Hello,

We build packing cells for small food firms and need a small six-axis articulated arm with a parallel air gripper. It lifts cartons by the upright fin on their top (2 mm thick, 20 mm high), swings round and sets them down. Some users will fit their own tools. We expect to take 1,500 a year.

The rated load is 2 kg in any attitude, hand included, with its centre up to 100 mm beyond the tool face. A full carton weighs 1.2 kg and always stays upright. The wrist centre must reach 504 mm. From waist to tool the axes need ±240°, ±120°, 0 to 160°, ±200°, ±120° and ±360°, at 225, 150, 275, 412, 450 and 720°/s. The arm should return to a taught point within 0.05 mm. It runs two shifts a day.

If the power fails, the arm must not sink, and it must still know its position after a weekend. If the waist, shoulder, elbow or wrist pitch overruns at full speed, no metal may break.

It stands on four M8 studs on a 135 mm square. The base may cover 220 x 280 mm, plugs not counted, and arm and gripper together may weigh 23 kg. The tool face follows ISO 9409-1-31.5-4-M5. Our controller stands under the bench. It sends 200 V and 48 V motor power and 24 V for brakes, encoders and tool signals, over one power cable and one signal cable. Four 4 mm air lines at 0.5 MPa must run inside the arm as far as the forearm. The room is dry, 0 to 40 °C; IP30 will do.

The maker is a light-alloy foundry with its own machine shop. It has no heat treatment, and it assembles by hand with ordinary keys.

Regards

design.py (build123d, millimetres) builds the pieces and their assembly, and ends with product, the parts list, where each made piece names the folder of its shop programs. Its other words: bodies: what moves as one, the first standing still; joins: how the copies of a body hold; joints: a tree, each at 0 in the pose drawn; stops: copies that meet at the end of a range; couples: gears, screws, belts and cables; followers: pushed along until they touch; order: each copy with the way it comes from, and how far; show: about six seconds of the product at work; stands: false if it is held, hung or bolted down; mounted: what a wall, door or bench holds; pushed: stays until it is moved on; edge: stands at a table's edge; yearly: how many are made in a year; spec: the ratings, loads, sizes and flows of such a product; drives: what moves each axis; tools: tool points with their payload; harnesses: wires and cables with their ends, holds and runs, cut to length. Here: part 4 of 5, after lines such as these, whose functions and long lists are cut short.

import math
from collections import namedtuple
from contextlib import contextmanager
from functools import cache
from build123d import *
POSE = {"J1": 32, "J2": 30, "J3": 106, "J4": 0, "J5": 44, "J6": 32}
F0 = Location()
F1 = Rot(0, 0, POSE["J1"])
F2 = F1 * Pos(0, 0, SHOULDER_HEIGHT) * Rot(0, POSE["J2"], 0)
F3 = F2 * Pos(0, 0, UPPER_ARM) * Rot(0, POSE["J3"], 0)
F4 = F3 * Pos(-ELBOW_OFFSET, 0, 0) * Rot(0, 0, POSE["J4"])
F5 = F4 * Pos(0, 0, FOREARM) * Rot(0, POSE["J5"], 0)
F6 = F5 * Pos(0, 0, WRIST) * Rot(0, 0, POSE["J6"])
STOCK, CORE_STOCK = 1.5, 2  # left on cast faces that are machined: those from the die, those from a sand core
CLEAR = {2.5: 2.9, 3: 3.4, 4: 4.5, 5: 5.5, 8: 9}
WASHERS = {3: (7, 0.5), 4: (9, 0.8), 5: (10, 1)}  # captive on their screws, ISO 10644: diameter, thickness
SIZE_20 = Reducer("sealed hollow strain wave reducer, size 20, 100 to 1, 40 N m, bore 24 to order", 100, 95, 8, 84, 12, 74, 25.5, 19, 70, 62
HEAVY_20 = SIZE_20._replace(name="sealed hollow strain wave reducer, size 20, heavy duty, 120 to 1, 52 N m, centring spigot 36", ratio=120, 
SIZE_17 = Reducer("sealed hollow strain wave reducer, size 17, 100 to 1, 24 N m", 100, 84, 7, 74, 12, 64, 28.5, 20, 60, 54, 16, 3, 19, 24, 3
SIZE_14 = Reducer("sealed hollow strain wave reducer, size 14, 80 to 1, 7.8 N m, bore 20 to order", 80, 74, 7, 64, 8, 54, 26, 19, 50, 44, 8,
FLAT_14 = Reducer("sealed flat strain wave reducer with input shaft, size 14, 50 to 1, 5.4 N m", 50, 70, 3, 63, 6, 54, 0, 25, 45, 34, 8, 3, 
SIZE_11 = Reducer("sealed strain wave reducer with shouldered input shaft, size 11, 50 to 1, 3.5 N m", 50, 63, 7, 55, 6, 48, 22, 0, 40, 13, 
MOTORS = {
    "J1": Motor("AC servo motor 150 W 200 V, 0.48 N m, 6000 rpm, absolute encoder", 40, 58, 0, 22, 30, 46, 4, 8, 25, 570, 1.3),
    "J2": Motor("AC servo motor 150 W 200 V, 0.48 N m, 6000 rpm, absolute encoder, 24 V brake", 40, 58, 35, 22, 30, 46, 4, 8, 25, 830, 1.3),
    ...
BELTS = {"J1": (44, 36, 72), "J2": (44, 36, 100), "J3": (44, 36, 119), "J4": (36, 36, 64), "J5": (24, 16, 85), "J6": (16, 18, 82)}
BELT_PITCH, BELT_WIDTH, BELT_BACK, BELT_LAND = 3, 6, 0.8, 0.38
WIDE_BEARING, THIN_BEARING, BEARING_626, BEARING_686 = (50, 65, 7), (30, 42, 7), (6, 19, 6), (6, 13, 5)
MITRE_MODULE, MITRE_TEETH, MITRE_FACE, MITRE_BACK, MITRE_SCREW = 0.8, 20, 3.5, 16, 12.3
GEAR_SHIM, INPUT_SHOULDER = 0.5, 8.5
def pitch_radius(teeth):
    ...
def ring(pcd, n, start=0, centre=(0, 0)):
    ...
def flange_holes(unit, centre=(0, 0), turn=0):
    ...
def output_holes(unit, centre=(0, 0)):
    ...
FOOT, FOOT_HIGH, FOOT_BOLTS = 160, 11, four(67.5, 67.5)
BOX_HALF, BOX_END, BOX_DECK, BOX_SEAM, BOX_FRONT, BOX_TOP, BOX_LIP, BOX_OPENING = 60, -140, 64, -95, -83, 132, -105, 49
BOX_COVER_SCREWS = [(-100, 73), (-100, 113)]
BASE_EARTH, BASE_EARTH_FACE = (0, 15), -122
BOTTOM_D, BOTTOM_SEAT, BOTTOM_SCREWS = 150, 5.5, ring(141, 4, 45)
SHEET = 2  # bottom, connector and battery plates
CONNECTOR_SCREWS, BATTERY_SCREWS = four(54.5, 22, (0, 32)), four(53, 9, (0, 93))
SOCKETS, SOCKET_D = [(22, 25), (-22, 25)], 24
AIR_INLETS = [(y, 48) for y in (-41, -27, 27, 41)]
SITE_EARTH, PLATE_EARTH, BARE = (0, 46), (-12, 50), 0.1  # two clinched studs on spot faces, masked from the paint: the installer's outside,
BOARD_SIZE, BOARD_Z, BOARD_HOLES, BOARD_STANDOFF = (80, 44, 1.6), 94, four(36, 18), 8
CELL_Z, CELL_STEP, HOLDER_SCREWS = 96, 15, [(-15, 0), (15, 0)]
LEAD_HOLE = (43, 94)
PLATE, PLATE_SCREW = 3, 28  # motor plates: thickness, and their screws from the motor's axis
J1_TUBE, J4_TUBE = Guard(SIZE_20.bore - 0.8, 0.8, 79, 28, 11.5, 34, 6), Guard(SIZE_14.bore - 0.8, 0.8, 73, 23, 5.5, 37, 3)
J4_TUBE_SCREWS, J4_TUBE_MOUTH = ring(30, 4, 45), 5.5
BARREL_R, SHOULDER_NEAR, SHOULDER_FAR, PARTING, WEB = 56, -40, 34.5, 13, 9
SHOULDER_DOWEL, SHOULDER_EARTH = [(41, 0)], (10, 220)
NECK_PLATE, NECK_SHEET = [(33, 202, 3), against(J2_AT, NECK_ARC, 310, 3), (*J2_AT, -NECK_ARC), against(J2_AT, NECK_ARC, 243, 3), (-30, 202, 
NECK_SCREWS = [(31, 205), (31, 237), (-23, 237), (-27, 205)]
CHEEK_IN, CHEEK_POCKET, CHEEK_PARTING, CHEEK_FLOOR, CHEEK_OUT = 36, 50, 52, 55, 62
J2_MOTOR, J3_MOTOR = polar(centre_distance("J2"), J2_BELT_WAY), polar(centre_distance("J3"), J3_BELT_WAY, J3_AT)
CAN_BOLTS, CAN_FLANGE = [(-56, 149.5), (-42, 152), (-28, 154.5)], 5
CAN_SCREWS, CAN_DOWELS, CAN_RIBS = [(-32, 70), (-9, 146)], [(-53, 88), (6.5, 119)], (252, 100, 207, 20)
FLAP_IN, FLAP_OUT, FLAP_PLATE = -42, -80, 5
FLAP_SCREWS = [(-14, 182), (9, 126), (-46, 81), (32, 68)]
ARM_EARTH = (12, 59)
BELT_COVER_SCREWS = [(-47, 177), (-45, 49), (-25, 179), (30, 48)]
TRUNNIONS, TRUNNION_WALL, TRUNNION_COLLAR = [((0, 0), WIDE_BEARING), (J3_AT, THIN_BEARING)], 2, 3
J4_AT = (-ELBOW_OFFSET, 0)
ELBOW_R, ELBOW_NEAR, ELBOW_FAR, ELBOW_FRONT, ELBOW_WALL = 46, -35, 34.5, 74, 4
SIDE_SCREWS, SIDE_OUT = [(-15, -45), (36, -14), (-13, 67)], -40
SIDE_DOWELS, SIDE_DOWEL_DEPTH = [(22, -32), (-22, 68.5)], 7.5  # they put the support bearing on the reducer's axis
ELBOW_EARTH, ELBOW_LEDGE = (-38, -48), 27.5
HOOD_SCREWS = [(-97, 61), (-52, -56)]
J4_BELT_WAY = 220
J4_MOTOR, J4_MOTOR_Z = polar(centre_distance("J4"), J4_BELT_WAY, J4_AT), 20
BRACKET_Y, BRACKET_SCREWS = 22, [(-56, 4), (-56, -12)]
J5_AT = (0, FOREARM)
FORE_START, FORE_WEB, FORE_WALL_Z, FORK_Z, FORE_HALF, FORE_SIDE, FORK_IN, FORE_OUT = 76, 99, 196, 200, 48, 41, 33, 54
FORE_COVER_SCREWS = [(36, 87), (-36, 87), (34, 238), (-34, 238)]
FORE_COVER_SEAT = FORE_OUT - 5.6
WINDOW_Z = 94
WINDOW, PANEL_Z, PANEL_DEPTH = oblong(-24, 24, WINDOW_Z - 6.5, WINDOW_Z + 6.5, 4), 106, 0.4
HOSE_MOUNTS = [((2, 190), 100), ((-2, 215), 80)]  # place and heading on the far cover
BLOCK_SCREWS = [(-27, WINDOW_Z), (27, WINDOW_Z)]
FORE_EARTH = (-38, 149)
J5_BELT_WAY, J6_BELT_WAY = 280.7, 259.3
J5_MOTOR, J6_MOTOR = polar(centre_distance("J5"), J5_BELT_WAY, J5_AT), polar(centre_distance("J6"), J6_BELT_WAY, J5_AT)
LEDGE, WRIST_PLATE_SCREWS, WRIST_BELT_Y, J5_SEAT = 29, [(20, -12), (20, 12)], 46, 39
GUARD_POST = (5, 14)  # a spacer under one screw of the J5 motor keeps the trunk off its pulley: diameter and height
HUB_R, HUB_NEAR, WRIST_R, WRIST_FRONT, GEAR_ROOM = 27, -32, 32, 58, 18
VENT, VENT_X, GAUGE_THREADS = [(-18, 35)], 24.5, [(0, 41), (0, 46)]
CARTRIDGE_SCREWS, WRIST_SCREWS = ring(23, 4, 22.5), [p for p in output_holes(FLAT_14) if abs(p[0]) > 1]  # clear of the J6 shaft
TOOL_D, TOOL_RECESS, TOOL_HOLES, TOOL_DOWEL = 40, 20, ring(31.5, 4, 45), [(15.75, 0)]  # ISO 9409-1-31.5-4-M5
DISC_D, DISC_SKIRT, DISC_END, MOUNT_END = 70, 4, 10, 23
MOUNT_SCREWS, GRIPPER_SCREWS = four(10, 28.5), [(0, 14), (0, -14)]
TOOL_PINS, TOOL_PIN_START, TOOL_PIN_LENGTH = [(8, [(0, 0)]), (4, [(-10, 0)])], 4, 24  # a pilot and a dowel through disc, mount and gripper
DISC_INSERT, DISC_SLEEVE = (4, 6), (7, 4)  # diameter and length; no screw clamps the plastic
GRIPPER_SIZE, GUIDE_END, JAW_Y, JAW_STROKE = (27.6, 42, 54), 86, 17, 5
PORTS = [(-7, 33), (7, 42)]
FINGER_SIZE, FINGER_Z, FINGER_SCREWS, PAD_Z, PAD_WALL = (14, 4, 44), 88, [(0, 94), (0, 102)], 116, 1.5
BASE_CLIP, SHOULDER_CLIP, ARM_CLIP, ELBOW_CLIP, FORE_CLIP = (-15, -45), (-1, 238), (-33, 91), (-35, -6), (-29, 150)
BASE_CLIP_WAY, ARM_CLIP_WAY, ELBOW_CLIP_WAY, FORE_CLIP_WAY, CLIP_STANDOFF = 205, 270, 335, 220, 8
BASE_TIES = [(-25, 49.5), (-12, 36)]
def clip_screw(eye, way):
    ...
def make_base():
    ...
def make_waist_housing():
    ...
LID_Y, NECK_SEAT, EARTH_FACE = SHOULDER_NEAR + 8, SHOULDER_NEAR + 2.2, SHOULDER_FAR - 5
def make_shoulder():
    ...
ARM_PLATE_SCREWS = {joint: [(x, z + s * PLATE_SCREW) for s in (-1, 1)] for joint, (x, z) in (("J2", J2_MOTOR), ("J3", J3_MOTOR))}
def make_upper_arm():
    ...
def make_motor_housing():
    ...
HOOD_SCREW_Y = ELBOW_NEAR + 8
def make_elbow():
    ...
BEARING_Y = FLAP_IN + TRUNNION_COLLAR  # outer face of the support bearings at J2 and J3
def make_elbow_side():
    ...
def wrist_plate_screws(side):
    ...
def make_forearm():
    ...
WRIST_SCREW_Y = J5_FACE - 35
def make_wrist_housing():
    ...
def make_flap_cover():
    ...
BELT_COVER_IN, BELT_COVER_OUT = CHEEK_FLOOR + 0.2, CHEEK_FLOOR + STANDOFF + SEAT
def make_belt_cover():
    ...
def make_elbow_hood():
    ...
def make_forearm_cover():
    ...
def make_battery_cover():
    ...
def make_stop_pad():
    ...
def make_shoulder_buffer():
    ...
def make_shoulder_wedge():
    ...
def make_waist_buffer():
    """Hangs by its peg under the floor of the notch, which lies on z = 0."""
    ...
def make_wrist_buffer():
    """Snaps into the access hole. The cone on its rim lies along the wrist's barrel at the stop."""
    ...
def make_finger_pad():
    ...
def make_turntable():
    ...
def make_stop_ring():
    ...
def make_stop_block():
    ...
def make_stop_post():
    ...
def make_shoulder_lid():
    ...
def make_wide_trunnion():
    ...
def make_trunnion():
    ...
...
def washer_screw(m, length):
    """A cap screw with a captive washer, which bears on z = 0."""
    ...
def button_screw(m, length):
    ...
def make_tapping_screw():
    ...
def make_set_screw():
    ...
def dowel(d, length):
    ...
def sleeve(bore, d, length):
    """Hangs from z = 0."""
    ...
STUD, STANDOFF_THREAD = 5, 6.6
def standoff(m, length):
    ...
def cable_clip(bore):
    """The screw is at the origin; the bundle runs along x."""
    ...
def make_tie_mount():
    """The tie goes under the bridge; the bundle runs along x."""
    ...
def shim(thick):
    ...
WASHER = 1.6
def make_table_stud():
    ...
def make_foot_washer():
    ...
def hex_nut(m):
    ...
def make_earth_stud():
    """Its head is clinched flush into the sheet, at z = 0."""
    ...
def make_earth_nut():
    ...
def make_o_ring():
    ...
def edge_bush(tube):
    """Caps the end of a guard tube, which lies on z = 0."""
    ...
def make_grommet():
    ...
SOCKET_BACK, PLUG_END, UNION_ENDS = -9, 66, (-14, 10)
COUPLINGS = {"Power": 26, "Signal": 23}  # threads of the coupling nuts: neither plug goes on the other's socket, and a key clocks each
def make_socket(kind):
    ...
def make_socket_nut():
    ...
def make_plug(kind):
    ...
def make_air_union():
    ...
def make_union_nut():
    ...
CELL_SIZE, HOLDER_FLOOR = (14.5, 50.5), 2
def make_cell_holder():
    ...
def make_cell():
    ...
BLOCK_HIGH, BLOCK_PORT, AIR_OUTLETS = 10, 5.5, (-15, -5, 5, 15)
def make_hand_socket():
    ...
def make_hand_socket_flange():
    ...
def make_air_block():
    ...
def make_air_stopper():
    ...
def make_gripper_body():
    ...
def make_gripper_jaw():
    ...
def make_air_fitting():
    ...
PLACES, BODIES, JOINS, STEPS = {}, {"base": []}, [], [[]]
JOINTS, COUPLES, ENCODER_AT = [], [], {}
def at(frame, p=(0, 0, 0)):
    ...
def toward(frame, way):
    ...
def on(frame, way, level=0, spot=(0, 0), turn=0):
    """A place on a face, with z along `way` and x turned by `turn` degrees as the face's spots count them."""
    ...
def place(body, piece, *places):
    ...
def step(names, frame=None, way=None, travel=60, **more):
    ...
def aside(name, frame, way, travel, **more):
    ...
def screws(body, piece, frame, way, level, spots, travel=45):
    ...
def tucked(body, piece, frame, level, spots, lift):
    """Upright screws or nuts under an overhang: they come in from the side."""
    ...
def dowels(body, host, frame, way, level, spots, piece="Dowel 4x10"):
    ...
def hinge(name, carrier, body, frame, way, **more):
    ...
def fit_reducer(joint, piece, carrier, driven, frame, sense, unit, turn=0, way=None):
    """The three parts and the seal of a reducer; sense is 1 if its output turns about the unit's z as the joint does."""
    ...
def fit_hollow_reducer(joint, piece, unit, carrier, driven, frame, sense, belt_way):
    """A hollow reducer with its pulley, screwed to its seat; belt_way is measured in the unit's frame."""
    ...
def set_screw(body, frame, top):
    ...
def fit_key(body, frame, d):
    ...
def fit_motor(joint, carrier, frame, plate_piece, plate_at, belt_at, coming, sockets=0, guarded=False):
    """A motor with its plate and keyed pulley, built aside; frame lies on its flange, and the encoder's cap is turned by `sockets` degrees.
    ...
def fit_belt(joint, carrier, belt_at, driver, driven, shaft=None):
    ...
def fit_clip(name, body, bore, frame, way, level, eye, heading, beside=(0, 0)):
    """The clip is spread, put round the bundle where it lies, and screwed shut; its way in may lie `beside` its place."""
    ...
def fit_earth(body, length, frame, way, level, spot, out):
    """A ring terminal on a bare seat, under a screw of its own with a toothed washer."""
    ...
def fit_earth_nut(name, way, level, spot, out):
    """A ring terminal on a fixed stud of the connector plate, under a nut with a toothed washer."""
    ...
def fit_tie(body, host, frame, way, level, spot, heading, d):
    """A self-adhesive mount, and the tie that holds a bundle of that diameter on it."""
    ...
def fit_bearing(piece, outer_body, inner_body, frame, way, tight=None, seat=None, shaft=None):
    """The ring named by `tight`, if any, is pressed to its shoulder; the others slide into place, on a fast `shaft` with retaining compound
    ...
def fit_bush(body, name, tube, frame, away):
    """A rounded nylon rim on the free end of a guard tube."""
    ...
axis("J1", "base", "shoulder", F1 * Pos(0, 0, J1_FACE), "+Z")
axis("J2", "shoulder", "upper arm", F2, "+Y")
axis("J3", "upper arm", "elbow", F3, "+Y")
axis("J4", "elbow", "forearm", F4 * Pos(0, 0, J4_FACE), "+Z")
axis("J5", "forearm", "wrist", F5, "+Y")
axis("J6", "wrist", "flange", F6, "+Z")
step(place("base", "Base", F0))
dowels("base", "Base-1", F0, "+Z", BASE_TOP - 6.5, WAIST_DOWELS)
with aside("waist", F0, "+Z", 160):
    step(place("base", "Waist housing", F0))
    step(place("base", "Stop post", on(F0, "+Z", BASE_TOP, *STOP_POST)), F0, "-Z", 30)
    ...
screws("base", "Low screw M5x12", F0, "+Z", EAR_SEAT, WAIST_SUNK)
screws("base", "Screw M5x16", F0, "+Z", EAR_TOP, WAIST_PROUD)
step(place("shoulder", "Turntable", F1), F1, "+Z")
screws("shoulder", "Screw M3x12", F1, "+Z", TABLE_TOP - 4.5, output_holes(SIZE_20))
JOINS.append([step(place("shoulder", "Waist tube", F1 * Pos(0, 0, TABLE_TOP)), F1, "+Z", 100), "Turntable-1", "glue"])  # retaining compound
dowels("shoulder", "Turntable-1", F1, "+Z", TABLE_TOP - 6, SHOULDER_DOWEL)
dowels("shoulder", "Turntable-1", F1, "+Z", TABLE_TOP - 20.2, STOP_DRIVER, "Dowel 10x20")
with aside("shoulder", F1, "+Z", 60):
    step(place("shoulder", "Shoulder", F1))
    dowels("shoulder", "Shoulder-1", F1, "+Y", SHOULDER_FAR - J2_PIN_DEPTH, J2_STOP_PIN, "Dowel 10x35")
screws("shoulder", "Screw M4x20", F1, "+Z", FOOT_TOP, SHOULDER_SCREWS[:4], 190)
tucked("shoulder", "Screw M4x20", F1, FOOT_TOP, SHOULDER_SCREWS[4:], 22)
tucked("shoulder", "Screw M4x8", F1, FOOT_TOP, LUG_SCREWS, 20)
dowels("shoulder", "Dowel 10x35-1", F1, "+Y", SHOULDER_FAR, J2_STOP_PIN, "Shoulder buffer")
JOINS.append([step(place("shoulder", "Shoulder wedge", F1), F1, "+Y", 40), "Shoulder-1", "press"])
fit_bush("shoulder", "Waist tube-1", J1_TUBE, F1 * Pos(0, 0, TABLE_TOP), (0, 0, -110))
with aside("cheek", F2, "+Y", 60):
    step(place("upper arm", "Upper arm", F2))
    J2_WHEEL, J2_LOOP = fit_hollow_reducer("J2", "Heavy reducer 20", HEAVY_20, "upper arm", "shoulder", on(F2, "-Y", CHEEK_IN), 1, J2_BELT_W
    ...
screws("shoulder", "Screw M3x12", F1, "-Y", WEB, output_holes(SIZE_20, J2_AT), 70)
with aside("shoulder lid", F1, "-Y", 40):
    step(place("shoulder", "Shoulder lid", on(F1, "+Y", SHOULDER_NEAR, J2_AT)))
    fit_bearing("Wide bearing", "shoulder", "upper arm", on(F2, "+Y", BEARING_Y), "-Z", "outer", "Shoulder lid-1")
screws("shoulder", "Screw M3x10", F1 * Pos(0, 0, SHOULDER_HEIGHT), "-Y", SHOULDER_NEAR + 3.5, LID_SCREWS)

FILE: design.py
# Elbow
with aside("elbow", F3, "-Y", 100):
    step(place("elbow", "Elbow", F3))
    dowels("elbow", "Elbow-1", F3, "-Y", ELBOW_NEAR + SIDE_DOWEL_DEPTH, SIDE_DOWELS)
screws("elbow", "Screw M3x12", F3, "-Y", WEB, output_holes(SIZE_17), 70)
wheel, loop_at = fit_hollow_reducer("J4", "Reducer 14", SIZE_14, "elbow", "forearm", on(F3, "+Z", ELBOW_FRONT, J4_AT), 1, J4_BELT_WAY)
flange_at = on(F3, "+Z", J4_MOTOR_Z, J4_MOTOR)
pinion = fit_motor("J4", "elbow", flange_at, "Elbow motor bracket", flange_at, loop_at, (F3, "-Y", 90))
screws("elbow", "Washer screw M4x10", F3, "-Y", BRACKET_Y - PLATE, BRACKET_SCREWS, 80)
fit_belt("J4", "elbow", loop_at, pinion, wheel)
with aside("elbow side", F3, "-Y", 40):
    step(place("elbow", "Elbow side", F3))
    fit_bearing("Thin bearing", "elbow", "upper arm", on(F3, "+Y", BEARING_Y), "-Z", "outer", "Elbow side-1")
screws("elbow", "Button screw M4x12", F3, "-Y", SIDE_OUT + 1.5, SIDE_SCREWS)

# Motor housing, flap plate and the drives of J2 and J3
step(place("upper arm", "Motor housing", F2), F2, "-Y", 100)
screws("upper arm", "Screw M4x12", F2, "-Y", CHEEK_IN - CAN_FLANGE, CAN_BOLTS, 90)
screws("upper arm", "Screw M4x30", F2, "+Y", CHEEK_FLOOR, CAN_SCREWS)
# The flap plate takes its place from the two bearings, by its trunnions, and is tightened there through wide holes.
FLAP_FACE = FLAP_IN - FLAP_PLATE
with aside("flap plate", F2, "-Y", 40):
    step(place("upper arm", "Flap plate", on(F2, "-Y", FLAP_IN)))
    for trunnion, lining, (spot, _) in zip(("Wide trunnion", "Trunnion"), ("Shoulder liner", "Elbow liner"), TRUNNIONS):
        dowels("upper arm", "Flap plate-1", F2, "+Y", FLAP_FACE, [spot], trunnion)
        JOINS.append([step(place("upper arm", lining, on(F2, "+Y", FLAP_FACE, spot)), F2, "-Y", 30), trunnion + "-1", "press"])
screws("upper arm", "Screw M4x12", F2, "-Y", FLAP_FACE, CAN_SCREWS + CAN_DOWELS)
for joint, spot, turn, wheel, loop_at in (("J2", J2_MOTOR, -90, J2_WHEEL, J2_LOOP), ("J3", J3_MOTOR, 0, J3_WHEEL, J3_LOOP)):
    flange_at = on(F2, "+Y", CHEEK_FLOOR, spot)
    pinion = fit_motor(joint, "upper arm", flange_at, "Arm motor plate", flange_at, loop_at, (F2, "+Y", 150), turn)
    screws("upper arm", "Washer screw M4x10", F2, "+Y", CHEEK_FLOOR + PLATE, ARM_PLATE_SCREWS[joint])
    fit_belt(joint, "upper arm", loop_at, pinion, wheel)
screws("upper arm", "Standoff M3x8", F2, "-Y", FLAP_FACE, ARM_CLIP_SCREW)
screws("upper arm", "Standoff M3x28", F2, "-Y", FLAP_FACE, FLAP_SCREWS)
screws("upper arm", "Standoff M3x28", F2, "+Y", CHEEK_FLOOR, BELT_COVER_SCREWS)

# Forearm and wrist
step(place("forearm", "Forearm", F4), F4, "+Z", 100)
screws("forearm", "Screw M3x12", F4, "+Z", FORE_WEB, output_holes(SIZE_14))
step(place("forearm", "Forearm tube", F4 * Pos(0, 0, FORE_WEB)), F4, "+Z", 200)
screws("forearm", "Button screw M3x8", F4, "+Z", FORE_WEB + J4_TUBE.thick, J4_TUBE_SCREWS, 120)
fit_bush("forearm", "Forearm tube-1", J4_TUBE, F4 * Pos(0, 0, FORE_WEB), (0, -70, 0))
JOINS.append([step(place("forearm", "Wrist buffer", F4 * Pos(0, 0, FORK_Z)), F4, "+Z", 20), "Forearm-1", "snap"])
J6_LOOP = on(F4, "-Y", -WRIST_BELT_Y, J5_AT, J6_BELT_WAY)
CROSS_TURN = J6_BELT_WAY + pulley_phases("J6")[0] + POSE["J5"]
CROSS_AT, MITRE_TURN = on(F5, "-Y", turn=CROSS_TURN), -CROSS_TURN
with aside("wrist", F4, "+Z", 100):
    step(place("wrist", "Wrist housing", F5))
    with aside("J6 reducer", F5, "+Z", 70):
        fit_reducer("J6", "Reducer 11", "wrist", "flange", F5 * Pos(0, 0, WRIST_FRONT), 1, SIZE_11, MITRE_TURN)
        PLACES["Reducer 11 output"][0] = F6 * Pos(0, 0, TOOL_BACK)
        fit_bearing("Bearing 626", "wrist", "J6 input", F5 * Pos(0, 0, MITRE_BACK + GEAR_SHIM), "-Z", shaft="Reducer 11 input-1")
        step(place("J6 input", "Gear shim", F5 * Pos(0, 0, MITRE_BACK)), F5, "-Z", 20)
        step(place("J6 input", "Mitre gear", F5 * Rot(0, 0, MITRE_TURN)), F5, "-Z", 20)
        set_screw("J6 input", F5 * Rot(0, 0, MITRE_TURN), (5.5, 0, MITRE_SCREW))
    screws("wrist", "Screw M3x10", F5, "+Z", WRIST_FRONT + SIZE_11.flange - 3.5, flange_holes(SIZE_11))
    step(place("flange", "Tool flange", F6), F6, "+Z", 30)
    screws("flange", "Screw M3x8", F6, "+Z", TOOL_FLOOR, output_holes(SIZE_11))
    screws("wrist", "Button screw M5x6", F5, "-Z", 2 - HUB_R, [(0, 0)])
    screws("wrist", "Button screw M3x6", F5, "+X", VENT_X, VENT)
J5_UNIT, J5_TURN = on(F4, "-Y", J5_SEAT + FLAT_14.flange, J5_AT, J5_BELT_WAY), pulley_phases("J5")[0]
J5_LOOP = on(F4, "-Y", WRIST_BELT_Y, J5_AT, J5_BELT_WAY)
fit_reducer("J5", "Flat reducer", "forearm", "wrist", J5_UNIT, -1, FLAT_14, J5_TURN, "-Z")
PLACES["Flat reducer output"][0] = on(F5, "-Y", J5_SEAT + FLAT_14.flange)
fit_key("J5 input", J5_LOOP * Rot(0, 0, J5_TURN), FLAT_14.shaft)
J5_WHEEL = step(place("J5 input", "Plain pulley 24", J5_LOOP * Rot(0, 0, J5_TURN)), F4, "+Y", 20)
set_screw("J5 input", J5_LOOP * Rot(0, 0, J5_TURN), pulley_screw(24, 6, False)[1])
screws("forearm", "Screw M3x8", F4, "+Y", J5_SEAT + FLAT_14.flange, flange_holes(FLAT_14, J5_AT, J5_BELT_WAY))
screws("wrist", "Screw M3x40", F5, "-Y", WRIST_SCREW_Y, WRIST_SCREWS, 70)
with aside("cartridge", F5, "-Y", 60):
    step(place("wrist", "Gear cartridge", on(F5, "-Y")))
    for level, way in ((MITRE_BACK, "-Z"), (OUTER_BEARING, "+Z")):
        fit_bearing("Bearing 686", "wrist", "cross shaft", on(F5, "-Y", -level), way, "outer", "Gear cartridge-1", "Cross shaft-1")
    fit_bearing("Thin bearing", "forearm", "wrist", on(F5, "+Y", -FORE_SIDE), "+Z", "inner", "Gear cartridge-1")
    step(place("wrist", "O-ring", on(F5, "-Y", -sum(SEAL_GROOVE[1:]) / 2)), F5, "+Y", 20)
    step(place("cross shaft", "Cross shaft", CROSS_AT), CROSS_AT, "+Z")
    step(place("cross shaft", "Mitre gear", CROSS_AT), CROSS_AT, "-Z", 20)
    set_screw("cross shaft", CROSS_AT, (5.5, 0, MITRE_SCREW))
    step(place("cross shaft", "Shim", CROSS_AT * Pos(0, 0, OUTER_BEARING + BEARING_686[2])), CROSS_AT, "+Z", 20)
    J6_WHEEL = step(place("cross shaft", "Plain pulley 16", CROSS_AT * Pos(0, 0, WRIST_BELT_Y)), CROSS_AT, "+Z", 20)
    set_screw("cross shaft", CROSS_AT, (5.5, 0, WRIST_BELT_Y))
screws("wrist", "Screw M2.5x12", F5, "-Y", -CARTRIDGE_SEAT, CARTRIDGE_SCREWS)
hinge("cross shaft", "wrist", "cross shaft", CROSS_AT, "+Z")
COUPLES.append({"follows": "cross shaft", "drive": "J6 input", "ratio": -1, "between": ["Mitre gear-2", "Mitre gear-1"]})
J5_PLATE = on(F4, "-Y", LEDGE + SHEET, J5_MOTOR)
pinion = fit_motor("J5", "forearm", on(F4, "+Y", LEDGE, J5_MOTOR, 270), "Wrist motor plate", J5_PLATE, J5_LOOP, (F4, "+Y", 110), guarded=True)
screws("forearm", "Washer screw M3x8", F4, "+Y", LEDGE + SHEET, wrist_plate_screws(1))
fit_belt("J5", "forearm", J5_LOOP, pinion, J5_WHEEL)
pinion = fit_motor("J6", "forearm", on(F4, "-Y", -LEDGE, J6_MOTOR, 270), "Wrist motor plate", on(F4, "+Y", -LEDGE - SHEET, J6_MOTOR, 180), J6_LOOP, (F4, "-Y", 110))
screws("forearm", "Washer screw M3x8", F4, "-Y", -LEDGE - SHEET, wrist_plate_screws(-1))
fit_belt("J6", "forearm", J6_LOOP, pinion, J6_WHEEL, "cross shaft")
HAND_AT, AIR_AT = on(F4, "-Y", -FORE_SIDE, (0, WINDOW_Z)), on(F4, "+Y", FORE_SIDE, (0, WINDOW_Z))
step(place("forearm", "Hand socket", HAND_AT) + place("forearm", "Hand socket flange", HAND_AT), F4, "-Y")
screws("forearm", "Screw M3x8", F4, "-Y", -FORE_SIDE - 2, BLOCK_SCREWS)
step(place("forearm", "Air block", AIR_AT), F4, "+Y")
WIRED_AFTER = screws("forearm", "Screw M3x8", F4, "+Y", FORE_SIDE + 2, BLOCK_SCREWS)[-1]

# The arm's harness goes in here, from the flap outward both ways, with the base open below and behind and all covers off.
# Its plugs pass the trunnions and the guard tubes one by one. Clips and earth screws follow, those of shoulder and elbow through the openings under neck plate and hood.
fit_clip("shoulder", "shoulder", 15, F1, "-Y", WEB - STOCK, SHOULDER_CLIP, 90, (0, -15))
fit_clip("arm", "upper arm", 15, F2, "-Y", FLAP_FACE - CLIP_STANDOFF, ARM_CLIP, ARM_CLIP_WAY)
fit_clip("elbow", "elbow", 13, F3, "-Y", WEB - STOCK, ELBOW_CLIP, ELBOW_CLIP_WAY, (-10, 0))
fit_clip("forearm", "forearm", 13, F4, "+Y", LEDGE + STOCK, FORE_CLIP, FORE_CLIP_WAY)
fit_earth("shoulder", 6, F1, "-Y", EARTH_FACE, SHOULDER_EARTH, "-X")
fit_earth("upper arm", 6, F2, "-Y", FLAP_FACE + 0.2, ARM_EARTH, "-X")
fit_earth("elbow", 8, F3, "-Y", ELBOW_LEDGE - 0.5, ELBOW_EARTH, (-0.8, 0, 0.6))
fit_earth("forearm", 8, F4, "-Y", -LEDGE, FORE_EARTH, "+X")
fit_earth("base", 8, F0, "-X", BASE_EARTH_FACE, BASE_EARTH, "+Z")
with aside("bottom", F0, "-Z", 60):  # held under the opening while its clip and ties are closed
    step(place("base", "Bottom plate", Pos(0, 0, BOTTOM_SEAT - SHEET)))
    screws("base", "Standoff M3x8", F0, "+Z", BOTTOM_SEAT, [clip_screw(BASE_CLIP, BASE_CLIP_WAY)])
    screws("base", "Nut M3", F0, "-Z", BOTTOM_SEAT - SHEET, [clip_screw(BASE_CLIP, BASE_CLIP_WAY)])
    fit_clip("base", "base", 15, F0, "+Z", BOTTOM_SEAT + CLIP_STANDOFF, BASE_CLIP, BASE_CLIP_WAY)
    WAIST_TIES = [fit_tie("base", "Bottom plate-1", F0, "+Z", BOTTOM_SEAT, spot, 0, 2.8) for spot in BASE_TIES]
screws("base", "Button screw M3x8", F0, "-Z", BOTTOM_SEAT - SHEET, BOTTOM_SCREWS)

# Rear box
PANEL_X, BOARD_AT = BOX_END - SHEET, on(F0, "+X", BOX_LIP + BOARD_STANDOFF, (0, BOARD_Z))
with aside("connector plate", F0, "-X", 40):
    step(place("base", "Connector plate", on(F0, "+X", PANEL_X)))
    for way, level, spot, side in (("-X", BOX_END, SITE_EARTH, "+X"), ("+X", PANEL_X, PLATE_EARTH, "-X")):
        JOINS.append([step(place("base", "Earth stud", on(F0, way, level, spot)), F0, side, 20), "Connector plate-1", "press"])
    for kind, spot in zip(COUPLINGS, SOCKETS):
        screws("base", kind + " socket", F0, "-X", PANEL_X, [spot])
    screws("base", "Socket nut", F0, "+X", BOX_END, SOCKETS)
    screws("base", "Air union", F0, "-X", PANEL_X, AIR_INLETS)
    screws("base", "Union nut", F0, "+X", BOX_END, AIR_INLETS)
    fit_earth_nut("plate earth", "+X", BOX_END - BARE, PLATE_EARTH, (0, 0.6, -0.8))
screws("base", "Button screw M3x8", F0, "-X", PANEL_X, CONNECTOR_SCREWS)
HOLDER_X = BOX_LIP - SHEET
with aside("battery plate", F0, "-X", 60):
    step(place("base", "Battery plate", on(F0, "+X", HOLDER_X)))
    step(place("base", "Grommet", on(F0, "+X", HOLDER_X, LEAD_HOLE)), F0, "-X", 20)
    screws("base", "Standoff M3x8", F0, "+X", BOX_LIP, BOARD_POSTS)
    screws("base", "Nut M3", F0, "-X", HOLDER_X, BOARD_POSTS)
    step(place("base", "Cell holder", on(F0, "-X", HOLDER_X, (0, CELL_Z))), F0, "-X")
    screws("base", "Button screw M3x8", F0, "-X", HOLDER_X - HOLDER_FLOOR, HOLDER_SPOTS)
    screws("base", "Nut M3", F0, "+X", BOX_LIP, HOLDER_SPOTS)
    step(place("base", "Junction board", BOARD_AT), F0, "+X")
    BOARD_FITTED = screws("base", "Button screw M3x6", F0, "+X", BOX_LIP + BOARD_STANDOFF + BOARD_SIZE[2], BOARD_POSTS)[-1]
screws("base", "Button screw M3x8", F0, "-X", HOLDER_X, BATTERY_SCREWS)
CELLS = place("base", "Cell", *(Pos(HOLDER_X - HOLDER_FLOOR - CELL_SIZE[0] / 2, (k - 1.5) * CELL_STEP, CELL_Z - CELL_SIZE[1] / 2) for k in range(4)))
step(CELLS, F0, "-X")
JOINS += [[cell, "Cell holder-1", "snap"] for cell in CELLS]

# Covers
step(place("base", "Battery cover", F0), F0, "-X", 70)
for way, s in (("-Y", -1), ("+Y", 1)):
    screws("base", "Button screw M3x6", F0, way, s * (BOX_HALF - 0.4), BOX_COVER_SCREWS)
step(place("shoulder", "Neck plate", on(F1, "-Y", NECK_SEAT)), path=[[2.5 * v for v in toward(F1, "-Y")], [100 * v for v in toward(F1, "-X")]])
screws("shoulder", "Button screw M3x6", F1, "-Y", NECK_SEAT - NECK_SHEET, NECK_SCREWS)
step(place("elbow", "Elbow hood", F3), F3, "-Y")
screws("elbow", "Tapping screw", F3, "+Y", HOOD_SCREW_Y, HOOD_SCREWS, 90)
step(place("upper arm", "Flap cover", F2), F2, "-Y")
screws("upper arm", "Button screw M3x8", F2, "-Y", FLAP_OUT + 2.2, FLAP_SCREWS)
step(place("upper arm", "Belt cover", F2), F2, "+Y")
screws("upper arm", "Button screw M3x8", F2, "+Y", BELT_COVER_OUT - 2.2, BELT_COVER_SCREWS)
for side in (F4, F4 * Rot(0, 0, 180)):
    step(place("forearm", "Forearm cover", side), side, "+Y")
    screws("forearm", "Button screw M3x16", side, "+Y", FORE_COVER_SEAT, FORE_COVER_SCREWS)
STOPPERS = screws("forearm", "Air stopper", AIR_AT, "+Z", BLOCK_HIGH + 3, [(x, 0) for x in AIR_OUTLETS[:2]], 20)
JOINS += [[stopper, "Air block-1", "press"] for stopper in STOPPERS]  # gripped by the collets of the block
HOSE_TIES = [fit_tie("forearm", "Forearm cover-1", F4, "+Y", FORE_OUT - PANEL_DEPTH, spot, heading, 4) for spot, heading in HOSE_MOUNTS]
fit_earth_nut("site earth", "-X", PANEL_X + BARE, SITE_EARTH, "-Z")
for kind, spot in zip(COUPLINGS, SOCKETS):
    screws("base", kind + " plug", F0, "-X", PANEL_X, [spot])

# Gripper
dowels("flange", "Tool flange-1", F6, "+Z", -6.5, TOOL_DOWEL, "Dowel 5x10")
with aside("disc", F6, "+Z", 30):
    step(place("flange", "Adapter disc", F6))
    dowels("flange", "Adapter disc-1", F6, "+Z", DISC_SEAT, TOOL_HOLES, "Disc sleeve")
    dowels("flange", "Adapter disc-1", F6, "+Z", DISC_END, MOUNT_SCREWS, "Insert M3x6")
screws("flange", "Washer screw M5x12", F6, "+Z", DISC_SEAT, TOOL_HOLES)
JAWS = {"far jaw": F6, "near jaw": F6 * Rot(0, 0, 180)}
with aside("gripper", F6, "+Z", 40):
    step(place("flange", "Gripper body", F6) + [place(jaw, "Gripper jaw", frame)[0] for jaw, frame in JAWS.items()])
    with aside("mount", F6, "-Z", 30):
        step(place("flange", "Gripper mount", F6))
        for d, spots in TOOL_PINS:
            dowels("flange", "Gripper mount-1", F6, "+Z", TOOL_PIN_START, spots, f"Dowel {d}x{TOOL_PIN_LENGTH}")
    screws("flange", "Screw M4x16", F6, "-Z", DISC_END + 4.5, GRIPPER_SCREWS)
    screws("flange", "Air fitting", F6, "+X", GRIPPER_SIZE[0] / 2, PORTS)
    for jaw, frame in JAWS.items():
        finger = step(place(jaw, "Finger", frame), frame, "+Y", 30)
        screws(jaw, "Screw M4x10", frame, "+Y", JAW_Y + FINGER_SIZE[1], FINGER_SCREWS)
        JOINS.append([step(place(jaw, "Finger pad", frame), frame, "+Z", 30), finger, "glue"])
        JOINTS.append({"name": jaw, "type": "slide", "on": "flange", "moves": jaw, "at": at(frame, (0, JAW_Y, GUIDE_END)), "axis": toward(frame, "-Y"), "range": [0, JAW_STROKE]})
screws("flange", "Screw M3x12", F6, "+Z", MOUNT_SEAT, MOUNT_SCREWS, 130)

# The studs belong to the table, which is left out: the finished robot is lowered onto them
STUDS = place("base", "Table stud", *(Pos(*spot) for spot in FOOT_BOLTS))
step(STUDS, F0, "-Z", 30)
tucked("base", "Foot washer", F0, FOOT_HIGH, FOOT_BOLTS, 20)
tucked("base", "Nut M8", F0, FOOT_HIGH + WASHER, FOOT_BOLTS, 20)


def copies(piece, shape):
    return [where * shape for where in PLACES[piece]]


if __name__ == "__main__":
    assembly = Compound(children=[
        *copies("Base", make_base()),  # Base
        *copies("Dowel 4x10", dowel(4, 10)),  # Dowel 4x10
        *copies("Waist housing", make_waist_housing()),  # Waist housing
        *copies("Reducer 20 housing", reducer_housing(SIZE_20)),  # Reducer 20 housing
        *copies("Reducer 20 seal", reducer_seal(SIZE_20)),  # Reducer 20 seal
        *copies("Reducer 20 output", reducer_output(SIZE_20)),  # Reducer 20 output
        *copies("Reducer 20 input", reducer_input(SIZE_20)),  # Reducer 20 input
        *copies("Pulley 20", make_pulley_20()),  # Pulley 20
        *copies("Screw M3x12", cap_screw(3, 12)),  # Screw M3x12
        *copies("Screw M3x14", cap_screw(3, 14)),  # Screw M3x14
        *copies("Stop post", make_stop_post()),  # Stop post
        *copies("Waist buffer", make_waist_buffer()),  # Waist buffer
        *copies("Stop ring", make_stop_ring()),  # Stop ring
        *copies("Standoff M4x40", standoff(4, 40)),  # Standoff M4x40
        *copies("J1 stator", motor_stator(MOTORS["J1"])),  # J1 stator
        *copies("J1 encoder", motor_encoder("J1")),  # J1 encoder
        *copies("J1 rotor", motor_rotor("J1")),  # J1 rotor
        *copies("Waist motor plate", make_waist_motor_plate()),  # Waist motor plate
        *copies("Screw M4x8", cap_screw(4, 8)),  # Screw M4x8
        *copies("Motor pulley 36", bought_pulley(36, 8, True)),  # Motor pulley 36
        *copies("Set screw M3x3", make_set_screw()),  # Set screw M3x3

        *copies("J1 belt", belt("J1")),  # J1 belt
        *copies("Key 2x2x10", make_key(8)),  # Key 2x2x10
        *copies("Washer screw M4x10", washer_screw(4, 10)),  # Washer screw M4x10
        *copies("Low screw M5x12", cap_screw(5, 12, low=True)),  # Low screw M5x12
        *copies("Screw M5x16", cap_screw(5, 16)),  # Screw M5x16
        *copies("Turntable", make_turntable()),  # Turntable
        *copies("Waist tube", make_waist_tube()),  # Waist tube
        *copies("Dowel 10x20", dowel(10, 20)),  # Dowel 10x20
        *copies("Dowel 10x35", dowel(10, 35)),  # Dowel 10x35
        *copies("Shoulder buffer", make_shoulder_buffer()),  # Shoulder buffer
        *copies("Shoulder wedge", make_shoulder_wedge()),  # Shoulder wedge
        *copies("Shoulder", make_shoulder()),  # Shoulder
        *copies("Screw M4x16", cap_screw(4, 16)),  # Screw M4x16
        *copies("Screw M4x20", cap_screw(4, 20)),  # Screw M4x20
        *copies("Edge bush 23", edge_bush(J1_TUBE)),  # Edge bush 23
        *copies("Cable clip 15", cable_clip(15)),  # Cable clip 15
        *copies("Cable clip 13", cable_clip(13)),  # Cable clip 13
        *copies("Earth screw M4x6", washer_screw(4, 6)),  # Earth screw M4x6
        *copies("Earth screw M4x8", washer_screw(4, 8)),  # Earth screw M4x8
        *copies("Screw M3x8", cap_screw(3, 8)),  # Screw M3x8
        *copies("Screw M4x5", cap_screw(4, 5)),  # Screw M4x5
        *copies("Bottom plate", make_bottom_plate()),  # Bottom plate
        *copies("Standoff M3x8", standoff(3, 8)),  # Standoff M3x8
        *copies("Nut M3", hex_nut(3)),  # Nut M3
        *copies("Tie mount", make_tie_mount()),  # Tie mount
        *copies("Button screw M3x8", button_screw(3, 8)),  # Button screw M3x8
        *copies("Upper arm", make_upper_arm()),  # Upper arm
        *copies("Heavy reducer 20 housing", reducer_housing(HEAVY_20)),  # Heavy reducer 20 housing
        *copies("Heavy reducer 20 seal", reducer_seal(HEAVY_20)),  # Heavy reducer 20 seal
        *copies("Heavy reducer 20 output", reducer_output(HEAVY_20)),  # Heavy reducer 20 output
        *copies("Heavy reducer 20 input", reducer_input(HEAVY_20)),  # Heavy reducer 20 input
        *copies("Reducer 17 housing", reducer_housing(SIZE_17)),  # Reducer 17 housing
        *copies("Reducer 17 seal", reducer_seal(SIZE_17)),  # Reducer 17 seal
        *copies("Reducer 17 output", reducer_output(SIZE_17)),  # Reducer 17 output
        *copies("Reducer 17 input", reducer_input(SIZE_17)),  # Reducer 17 input
        *copies("Pulley 17", make_pulley_17()),  # Pulley 17
        *copies("Stop pad", make_stop_pad()),  # Stop pad
        *copies("Stop block", make_stop_block()),  # Stop block
        *copies("Screw M4x25", cap_screw(4, 25)),  # Screw M4x25
        *copies("Shoulder lid", make_shoulder_lid()),  # Shoulder lid
        *copies("Wide bearing outer", bearing_ring(WIDE_BEARING, True)),  # Wide bearing outer
        *copies("Wide bearing inner", bearing_ring(WIDE_BEARING, False)),  # Wide bearing inner
        *copies("Thin bearing outer", bearing_ring(THIN_BEARING, True)),  # Thin bearing outer
        *copies("Thin bearing inner", bearing_ring(THIN_BEARING, False)),  # Thin bearing inner
        *copies("Screw M3x10", cap_screw(3, 10)),  # Screw M3x10
        *copies("Elbow", make_elbow()),  # Elbow
        *copies("Reducer 14 housing", reducer_housing(SIZE_14)),  # Reducer 14 housing
        *copies("Reducer 14 seal", reducer_seal(SIZE_14)),  # Reducer 14 seal
        *copies("Reducer 14 output", reducer_output(SIZE_14)),  # Reducer 14 output
        *copies("Reducer 14 input", reducer_input(SIZE_14)),  # Reducer 14 input
        *copies("Pulley 14", make_pulley_14()),  # Pulley 14
        *copies("J4 stator", motor_stator(MOTORS["J4"])),  # J4 stator
        *copies("J4 encoder", motor_encoder("J4")),  # J4 encoder
        *copies("J4 rotor", motor_rotor("J4")),  # J4 rotor
        *copies("Elbow motor bracket", make_elbow_motor_bracket()),  # Elbow motor bracket
        *copies("Screw M4x12", cap_screw(4, 12)),  # Screw M4x12
        *copies("J4 belt", belt("J4")),  # J4 belt
        *copies("Elbow side", make_elbow_side()),  # Elbow side
        *copies("Button screw M4x12", button_screw(4, 12)),  # Button screw M4x12
        *copies("Motor housing", make_motor_housing()),  # Motor housing
        *copies("Screw M4x30", cap_screw(4, 30)),  # Screw M4x30
        *copies("Flap plate", make_flap_plate()),  # Flap plate
        *copies("Trunnion", make_trunnion()),  # Trunnion
        *copies("Wide trunnion", make_wide_trunnion()),  # Wide trunnion
        *copies("Shoulder liner", make_shoulder_liner()),  # Shoulder liner
        *copies("Elbow liner", make_elbow_liner()),  # Elbow liner
        *copies("J2 stator", motor_stator(MOTORS["J2"])),  # J2 stator
        *copies("J2 encoder", motor_encoder("J2")),  # J2 encoder
        *copies("J2 brake", motor_brake(MOTORS["J2"])),  # J2 brake
        *copies("J2 rotor", motor_rotor("J2")),  # J2 rotor
        *copies("Arm motor plate", make_arm_motor_plate()),  # Arm motor plate
        *copies("Screw M4x10", cap_screw(4, 10)),  # Screw M4x10
        *copies("J2 belt", belt("J2")),  # J2 belt
        *copies("J3 stator", motor_stator(MOTORS["J3"])),  # J3 stator
        *copies("J3 encoder", motor_encoder("J3")),  # J3 encoder
        *copies("J3 brake", motor_brake(MOTORS["J3"])),  # J3 brake
        *copies("J3 rotor", motor_rotor("J3")),  # J3 rotor
        *copies("J3 belt", belt("J3")),  # J3 belt
        *copies("Standoff M3x28", standoff(3, 28)),  # Standoff M3x28
        *copies("Forearm", make_forearm()),  # Forearm
        *copies("Forearm tube", make_forearm_tube()),  # Forearm tube
        *copies("Edge bush 19", edge_bush(J4_TUBE)),  # Edge bush 19
        *copies("Wrist buffer", make_wrist_buffer()),  # Wrist buffer
        *copies("Wrist housing", make_wrist_housing()),  # Wrist housing
        *copies("Reducer 11 housing", reducer_housing(SIZE_11)),  # Reducer 11 housing
        *copies("Reducer 11 seal", reducer_seal(SIZE_11)),  # Reducer 11 seal
        *copies("Reducer 11 output", reducer_output(SIZE_11)),  # Reducer 11 output
        *copies("Reducer 11 input", reducer_input(SIZE_11)),  # Reducer 11 input
        *copies("Bearing 626 outer", bearing_ring(BEARING_626, True)),  # Bearing 626 outer
        *copies("Bearing 626 inner", bearing_ring(BEARING_626, False)),  # Bearing 626 inner
        *copies("Gear shim", shim(GEAR_SHIM)),  # Gear shim
        *copies("Mitre gear", make_mitre_gear()),  # Mitre gear
        *copies("Tool flange", make_tool_flange()),  # Tool flange
        *copies("Button screw M5x6", button_screw(5, 6)),  # Button screw M5x6
        *copies("Button screw M3x6", button_screw(3, 6)),  # Button screw M3x6
        *copies("Flat reducer housing", reducer_housing(FLAT_14)),  # Flat reducer housing
        *copies("Flat reducer seal", reducer_seal(FLAT_14)),  # Flat reducer seal
        *copies("Flat reducer output", reducer_output(FLAT_14)),  # Flat reducer output
        *copies("Flat reducer input", reducer_input(FLAT_14)),  # Flat reducer input
        *copies("Plain pulley 24", bought_pulley(24, 6, False)),  # Plain pulley 24
        *copies("Screw M3x40", cap_screw(3, 40)),  # Screw M3x40
        *copies("Gear cartridge", make_gear_cartridge()),  # Gear cartridge
        *copies("Bearing 686 outer", bearing_ring(BEARING_686, True)),  # Bearing 686 outer
        *copies("Bearing 686 inner", bearing_ring(BEARING_686, False)),  # Bearing 686 inner
        *copies("O-ring", make_o_ring()),  # O-ring
        *copies("Cross shaft", make_cross_shaft()),  # Cross shaft
        *copies("Shim", shim(1)),  # Shim
        *copies("Plain pulley 16", bought_pulley(16, 6, False, False)),  # Plain pulley 16
        *copies("Screw M2.5x12", cap_screw(2.5, 12)),  # Screw M2.5x12
        *copies("J5 stator", motor_stator(MOTORS["J5"])),  # J5 stator
        *copies("J5 encoder", motor_encoder("J5")),  # J5 encoder
        *copies("J5 brake", motor_brake(MOTORS["J5"])),  # J5 brake
        *copies("J5 rotor", motor_rotor("J5")),  # J5 rotor
        *copies("Wrist motor plate", make_wrist_motor_plate()),  # Wrist motor plate
        *copies("Screw M2.5x6", cap_screw(2.5, 6)),  # Screw M2.5x6
        *copies("Guard post", sleeve(CLEAR[2.5], *GUARD_POST)),  # Guard post
        *copies("Screw M2.5x20", cap_screw(2.5, 20)),  # Screw M2.5x20
        *copies("Motor pulley 16", bought_pulley(16, 6, True)),  # Motor pulley 16
        *copies("Motor pulley 18", bought_pulley(18, 6, True)),  # Motor pulley 18
        *copies("Key 2x2x6", make_key(6)),  # Key 2x2x6
        *copies("Washer screw M3x8", washer_screw(3, 8)),  # Washer screw M3x8
        *copies("J5 belt", belt("J5")),  # J5 belt
        *copies("J6 stator", motor_stator(MOTORS["J6"])),  # J6 stator
        *copies("J6 encoder", motor_encoder("J6")),  # J6 encoder
        *copies("J6 rotor", motor_rotor("J6")),  # J6 rotor
        *copies("J6 belt", belt("J6")),  # J6 belt
        *copies("Hand socket", make_hand_socket()),  # Hand socket
        *copies("Hand socket flange", make_hand_socket_flange()),  # Hand socket flange
        *copies("Air block", make_air_block()),  # Air block
        *copies("Connector plate", make_connector_plate()),  # Connector plate
        *copies("Power socket", make_socket("Power")),  # Power socket
        *copies("Signal socket", make_socket("Signal")),  # Signal socket
        *copies("Socket nut", make_socket_nut()),  # Socket nut
        *copies("Air union", make_air_union()),  # Air union
        *copies("Union nut", make_union_nut()),  # Union nut
        *copies("Earth stud", make_earth_stud()),  # Earth stud
        *copies("Earth nut", make_earth_nut()),  # Earth nut
        *copies("Battery plate", make_battery_plate()),  # Battery plate
        *copies("Grommet", make_grommet()),  # Grommet
        *copies("Cell holder", make_cell_holder()),  # Cell holder
        *copies("Junction board", make_junction_board()),  # Junction board
        *copies("Cell", make_cell()),  # Cell
        *copies("Battery cover", make_battery_cover()),  # Battery cover
        *copies("Neck plate", make_neck_plate()),  # Neck plate
        *copies("Elbow hood", make_elbow_hood()),  # Elbow hood
        *copies("Tapping screw", make_tapping_screw()),  # Tapping screw
        *copies("Flap cover", make_flap_cover()),  # Flap cover
        *copies("Belt cover", make_belt_cover()),  # Belt cover
        *copies("Forearm cover", make_forearm_cover()),  # Forearm cover
        *copies("Button screw M3x16", button_screw(3, 16)),  # Button screw M3x16
        *copies("Air stopper", make_air_stopper()),  # Air stopper
        *copies("Power plug", make_plug("Power")),  # Power plug
        *copies("Signal plug", make_plug("Signal")),  # Signal plug
        *copies("Dowel 5x10", dowel(5, 10)),  # Dowel 5x10
        *copies("Adapter disc", make_adapter_disc()),  # Adapter disc
        *copies("Gripper body", make_gripper_body()),  # Gripper body
        *copies("Gripper jaw", make_gripper_jaw()),  # Gripper jaw
        *copies("Gripper mount", make_gripper_mount()),  # Gripper mount
        *copies("Air fitting", make_air_fitting()),  # Air fitting
        *copies("Finger", make_finger()),  # Finger
        *copies("Finger pad", make_finger_pad()),  # Finger pad
        *copies("Disc sleeve", sleeve(CLEAR[5], *DISC_SLEEVE)),  # Disc sleeve
        *copies("Insert M3x6", sleeve(3, *DISC_INSERT)),  # Insert M3x6
        *copies("Washer screw M5x12", washer_screw(5, 12)),  # Washer screw M5x12
        *copies("Dowel 8x24", dowel(8, TOOL_PIN_LENGTH)),  # Dowel 8x24
        *copies("Dowel 4x24", dowel(4, TOOL_PIN_LENGTH)),  # Dowel 4x24
        *copies("Table stud", make_table_stud()),  # Table stud
        *copies("Foot washer", make_foot_washer()),  # Foot washer
        *copies("Nut M8", hex_nut(8)),  # Nut M8
    ])

# ================================================================ product
PAINT, PLASTIC = "#c9cabd paint", "#c9cabd plastic"
MADE = {
    ("aluminium A356", PAINT): ["Base", "Waist housing", "Shoulder", "Upper arm", "Motor housing", "Elbow", "Elbow side", "Forearm", "Wrist housing"],  # used as cast: screw seats and threads are sized for that, with class 8.8 screws
    ("ABS", PLASTIC): ["Flap cover", "Belt cover", "Elbow hood", "Forearm cover", "Battery cover"],
    ("aluminium 6061-T6", PAINT): ["Turntable"],
    ("aluminium 6061-T6", "aluminium"): ["Shoulder lid", "Waist tube", "Forearm tube", "Pulley 20", "Pulley 17", "Pulley 14"],
    ("aluminium 6061-T6", "#4a4640 anodised aluminium"): ["Gripper mount", "Finger"],
    ("aluminium 5052-H32", PAINT): ["Flap plate"],
    ("steel C45", "blackened steel"): ["Stop ring", "Stop post", "Stop block", "Wide trunnion", "Trunnion", "Gear cartridge", "Cross shaft", "Tool flange"],
    ("steel DC01", PAINT): ["Connector plate", "Neck plate"],
    ("steel DC01", "zinc steel"): ["Bottom plate", "Battery plate", "Waist motor plate", "Arm motor plate", "Elbow motor bracket", "Wrist motor plate"],
    ("acetal (POM)", "#b9b48e plastic"): ["Adapter disc", "Shoulder liner", "Elbow liner"],
    ("TPU", "#3a3834 plastic"): ["Stop pad", "Shoulder buffer", "Waist buffer"],  # hard urethane, 55 Shore D
    ("TPU", PLASTIC): ["Shoulder wedge", "Wrist buffer"],
    ("rubber NBR", "#0d5c48 rubber"): ["Finger pad"],
    ("FR4", "green"): ["Junction board"],
}
PIECES = {name: {"folder": name.lower().replace(" ", "_"), "material": material, "finish": finish} for (material, finish), names in MADE.items() for name in names}


def buy(piece, name, material, finish, grams, threads=None, **more):
    PIECES[piece] = {"bought": name, "material": material, "finish": finish, "grams": grams, **({"threads": threads} if threads else {}), **more}


for piece, unit in (("Reducer 20", SIZE_20), ("Heavy reducer 20", HEAVY_20), ("Reducer 17", SIZE_17), ("Reducer 14", SIZE_14), ("Flat reducer", FLAT_14), ("Reducer 11", SIZE_11)):
    buy(piece + " housing", unit.name, "alloy steel", "blackened steel" if unit is SIZE_11 else "grey steel", unit.grams[0])
    buy(piece + " seal", unit.name, "rubber NBR", "black rubber", 2)
    buy(piece + " output", unit.name, "bearing steel", "bright steel", unit.grams[1], threads_along_z(unit.out_m, output_holes(unit), unit.out, unit.out - 2.4 * unit.out_m))
    buy(piece + " input", unit.name, "alloy steel", "bright steel", unit.grams[2], unit.bore and threads_along_z(3, ring(unit.in_pcd, 4), -unit.tail, 5 - unit.tail))
for joint, motor in MOTORS.items():
    brake_share = 0.3 * bool(motor.brake)
    buy(joint + " stator", motor.name, "electrical steel", "black paint", round((0.72 - brake_share) * motor.grams), threads_along_z(motor.m, motor_screws(motor), 0, -7.5))
    buy(joint + " rotor", motor.name, "steel", "bright steel", round(0.2 * motor.grams))
    buy(joint + " encoder", motor.name, "PBT-GF30", "dark grey plastic", round(0.08 * motor.grams))
    if motor.brake:
        buy(joint + " brake", motor.name, "steel", "grey steel", round(brake_share * motor.grams))
    teeth = BELTS[joint][2]
    buy(joint + " belt", f"timing belt round-tooth 3 mm, 6 wide, endless, {teeth * BELT_PITCH} long, {teeth} teeth", "rubber", "black rubber", round(0.04 * teeth, 1), flexible=True)
for piece, teeth, bore, flanged, grams in (("Motor pulley 36", 36, 8, True, 23), ("Motor pulley 16", 16, 6, True, 5), ("Motor pulley 18", 18, 6, True, 6), ("Plain pulley 24", 24, 6, False, 6), ("Plain pulley 16", 16, 6, False, 2)):
    z = pulley_screw(teeth, bore, flanged)[0][2]
    buy(piece, f"timing pulley HTD 3M, {teeth} teeth, 6 mm belt, bore {bore}" + ", keyway" * (piece != "Plain pulley 16") + ", no flanges" * (not flanged), "aluminium 6061", "aluminium", grams, [thread(3, (bore / 2, 0, z), (bore / 2 + 4 if flanged else pitch_radius(teeth), 0, z))])
for piece, size, masses in (("Wide bearing", WIDE_BEARING, (31, 21)), ("Thin bearing", THIN_BEARING, (16, 9))):
    for part, grams in zip((" outer", " inner"), masses):
        buy(piece + part, "thin section bearing {} x {} x {}, radial, sealed".format(*size), "bearing steel", "bright steel", grams)
PIECES |= {f"Bearing {size} {part}": {"bought": f"BEARING {size}"} for size in (626, 686) for part in ("outer", "inner")}
for piece in PLACES:
    kind, _, size = piece.rpartition(" ")
    if standard := {"Screw": "ISO4762", "Button screw": "ISO7380", "Set screw": "ISO4026", "Dowel": "ISO2338", "Nut": "ISO4032"}.get(kind):
        PIECES[piece] = {"bought": f"{standard} {size}", "finish": "nickel steel"}
    elif washer := {"Washer screw": "plain", "Earth screw": "toothed"}.get(kind):
        m, length = map(int, size[1:].split("x"))
        buy(piece, f"socket cap screw {size} with captive {washer} washer", "steel", "nickel steel", round(0.0062 * m * m * (length + 3.5 * m), 1), [thread(m, (0, 0, 0), (0, 0, WASHERS[m][1] - length), True)])
    elif kind == "Key":
        buy(piece, f"parallel key DIN6885 A {size}", "steel C45", "bright steel", round(0.0075 * math.prod(map(int, size.split("x"))), 1))
    elif kind == "Cable clip":
        buy(piece, f"nylon P-clip {size}, for M3", "PA6", "white plastic", 1)
    elif kind == "Edge bush":
        buy(piece, f"nylon edge bush for {size} mm tube", "PA6", "white plastic", 0.5)
    elif kind == "Standoff":
        m, length = map(int, size[1:].split("x"))
        buy(piece, f"hexagon standoff {size}, male and female, steel", "steel", "zinc steel", round(0.022 * m * m * length, 1), [thread(m, (0, 0, 0), (0, 0, -STUD), True), thread(m, (0, 0, length), (0, 0, length - STANDOFF_THREAD))])
PIECES["Tapping screw"], PIECES["O-ring"] = {"bought": "TAPPING 2.9x19"}, {"bought": "ORING 16x1.5"}
buy("Mitre gear", "mitre bevel gear, module 0.8, 20 teeth, bore 6, case hardened", "hardened steel", "blackened steel", 8, [thread(3, (3, 0, MITRE_SCREW), (6.2, 0, MITRE_SCREW))])
buy("Dowel 10x35", "hardened dowel pin 10 m6 x 35, steel, ISO 8734", "hardened steel", "bright steel", 21)
buy("Low screw M5x12", "low head socket cap screw DIN 7984 M5x12", "steel", "nickel steel", 3, [thread(5, (0, 0, 0), (0, 0, -12), True)])
PIECES["Insert M3x6"], PIECES["Earth stud"] = {"bought": "INSERT M3x6"}, {"bought": "STUD M4x10"}
buy("Earth nut", "hex nut M4 with captive toothed washer", "steel", "nickel steel", 1, threads_along_z(4, [(0, 0)], 0, 4))
buy("Disc sleeve", "compression limiter for M5, 5.5 x 7 x 4", "steel", "zinc steel", 0.5)
buy("Guard post", "round spacer for M2.5, 2.9 x 5 x 14", "steel", "zinc steel", 1.4)
buy("Tie mount", "self-adhesive cable tie mount 12.5 x 12.5", "PA6", "white plastic", 0.4)
buy("Shim", "shim ring 6 x 8 x 1", "steel", "bright steel", 0.2)
buy("Gear shim", "shim ring 6 x 8, picked from 0.3 to 0.7 thick in steps of 0.025", "steel", "bright steel", 0.1)
PIECES["Foot washer"] = {"bought": "ISO7089 M8"}
buy("Table stud", "weld stud M8x25, on the table", "steel", "zinc steel", 8, [thread(8, (0, 0, 25), (0, 0, 1), True)])
buy("Grommet", "rubber grommet 5 x 8 x 2", "rubber", "black rubber", 0.2)
for (kind, coupling), poles, shell in zip(COUPLINGS.items(), ("36 poles, 250 V 5 A", "26 poles, screened, 50 V 2 A"), (("PA6", "black plastic", 60), ("aluminium", "nickel", 80))):
    buy(kind + " socket", f"circular panel socket M24x1, {poles}, crimp contacts, keyed, coupling M{coupling}x1", "zinc", "nickel", 30,
        [thread(SOCKET_D, (0, 0, 0), (0, 0, SOCKET_BACK), True, 1), thread(coupling, (0, 0, 3), (0, 0, 16), True, 1)])
    buy(kind + " plug", f"circular cable plug, {poles}, keyed, coupling M{coupling}x1", *shell, [thread(coupling, (0, 0, 5), (0, 0, 16), pitch=1)])
buy("Socket nut", "hex lock nut M24x1, 27 across flats", "brass", "nickel", 5, [thread(SOCKET_D, (0, 0, 0), (0, 0, 3), pitch=1)])
buy("Air union", "push-in bulkhead union, 4 mm tube, M8x0.75, 10 bar", "brass", "nickel", 8, [thread(8, (0, 0, 0), (0, 0, UNION_ENDS[0]), True, 0.75)])
buy("Union nut", "hex lock nut M8x0.75, 11 across flats", "brass", "nickel", 1.3, [thread(8, (0, 0, 0), (0, 0, 3), pitch=0.75)])
buy("Air block", "push-in elbow block, four ways, 4 mm tube, 10 bar", "PBT-GF30", "light grey plastic", 12)
buy("Air stopper", "blanking plug for 4 mm push-in fittings, 10 bar", "PBT-GF30", "light grey plastic", 0.2)
buy("Air fitting", "miniature barb fitting M5, 4 mm tube, straight, 10 bar", "brass", "black paint", 1.6, [thread(5, (0, 0, 0), (0, 0, -3.5), True)])
buy("Hand socket", "hand signal socket, 10 poles, 24 V 1 A, with flange", "PBT-GF30", "black plastic", 4)
buy("Hand socket flange", PIECES["Hand socket"]["bought"], "steel", "zinc steel", 6)
buy("Cell holder", "battery holder with spring clips, 4 x AA, with a plus lead for each cell and one minus lead", "PP", "black plastic", 15)
buy("Cell", "lithium thionyl chloride primary cell ER6, AA, 3.6 V", "steel", "#6b3fa0 plastic", 17)
GRIPPER = "parallel air gripper, double-acting cylinder bore 20, stroke 10, 42 N at 5 bar"
buy("Gripper body", GRIPPER, "aluminium", "aluminium", 190, threads_along_z(4, GRIPPER_SCREWS, MOUNT_END, MOUNT_END + 9) + [thread(5, (GRIPPER_SIZE[0] / 2, *p), (GRIPPER_SIZE[0] / 2 - 5, *p)) for p in PORTS])
buy("Gripper jaw", GRIPPER, "hardened steel", "grey steel", 20, [thread(4, (x, JAW_Y, z), (x, JAW_Y - 8, z)) for x, z in FINGER_SCREWS])

# Supplies. The controller's cabinet holds their fuses, the six servo amplifiers and the two-channel stop circuit that cuts these:
#   motor phases U, V, W and earth of J1 to J4, 200 V, 0.8 to 1.3 A, 4 A at peak: power socket, in 600 V cores to a latched 600 V, 5 A plug on each motor
#   motor phases of J5 and J6, 48 V, 1.2 A, and brakes of J2, J3 and J5, 24 V, 0.3 A each: power socket, direct to the motor; no brake shares a 200 V plug
#   encoders, 24 V, 0.15 A: signal socket to the junction board, which fuses it and steps it down to 5 V, 0.1 A each
#   encoder data, a screened twisted pair each: signal socket, over the junction board, which earths all screens
#   encoder back-up, 3.6 V, under 1 mA: four cells in the base, each over its own diode, then a fuse and a resistor on the junction board
#   earth, 0.75 mm2: one chain to base and connector plate, one to shoulder, upper arm, elbow and forearm; ring terminals on screws and studs of their own
#   hand, 24 V, 0.5 A, four inputs and four outputs: signal socket, direct to the hand socket
#   air, 0.5 MPa: four unions, to the block on the forearm; lines 3 and 4 open and shut the gripper from a two-coil valve outside, with a piloted check valve in line 4; 1 and 2 are spare and stopped
# The power socket has rows of six: two rows of 200 V, two of earths and blanks, then 48 V and the brakes. For each motor: its pins for U, earth and brake
POWER_PINS, ARM_EARTH_PIN, BASE_EARTH_PIN = {"J1": (1, 13), "J2": (4, 14, 31), "J3": (7, 15, 33), "J4": (10, 16), "J5": (25, 17, 35), "J6": (28, 18)}, 22, 19
HAND_PIN = 17
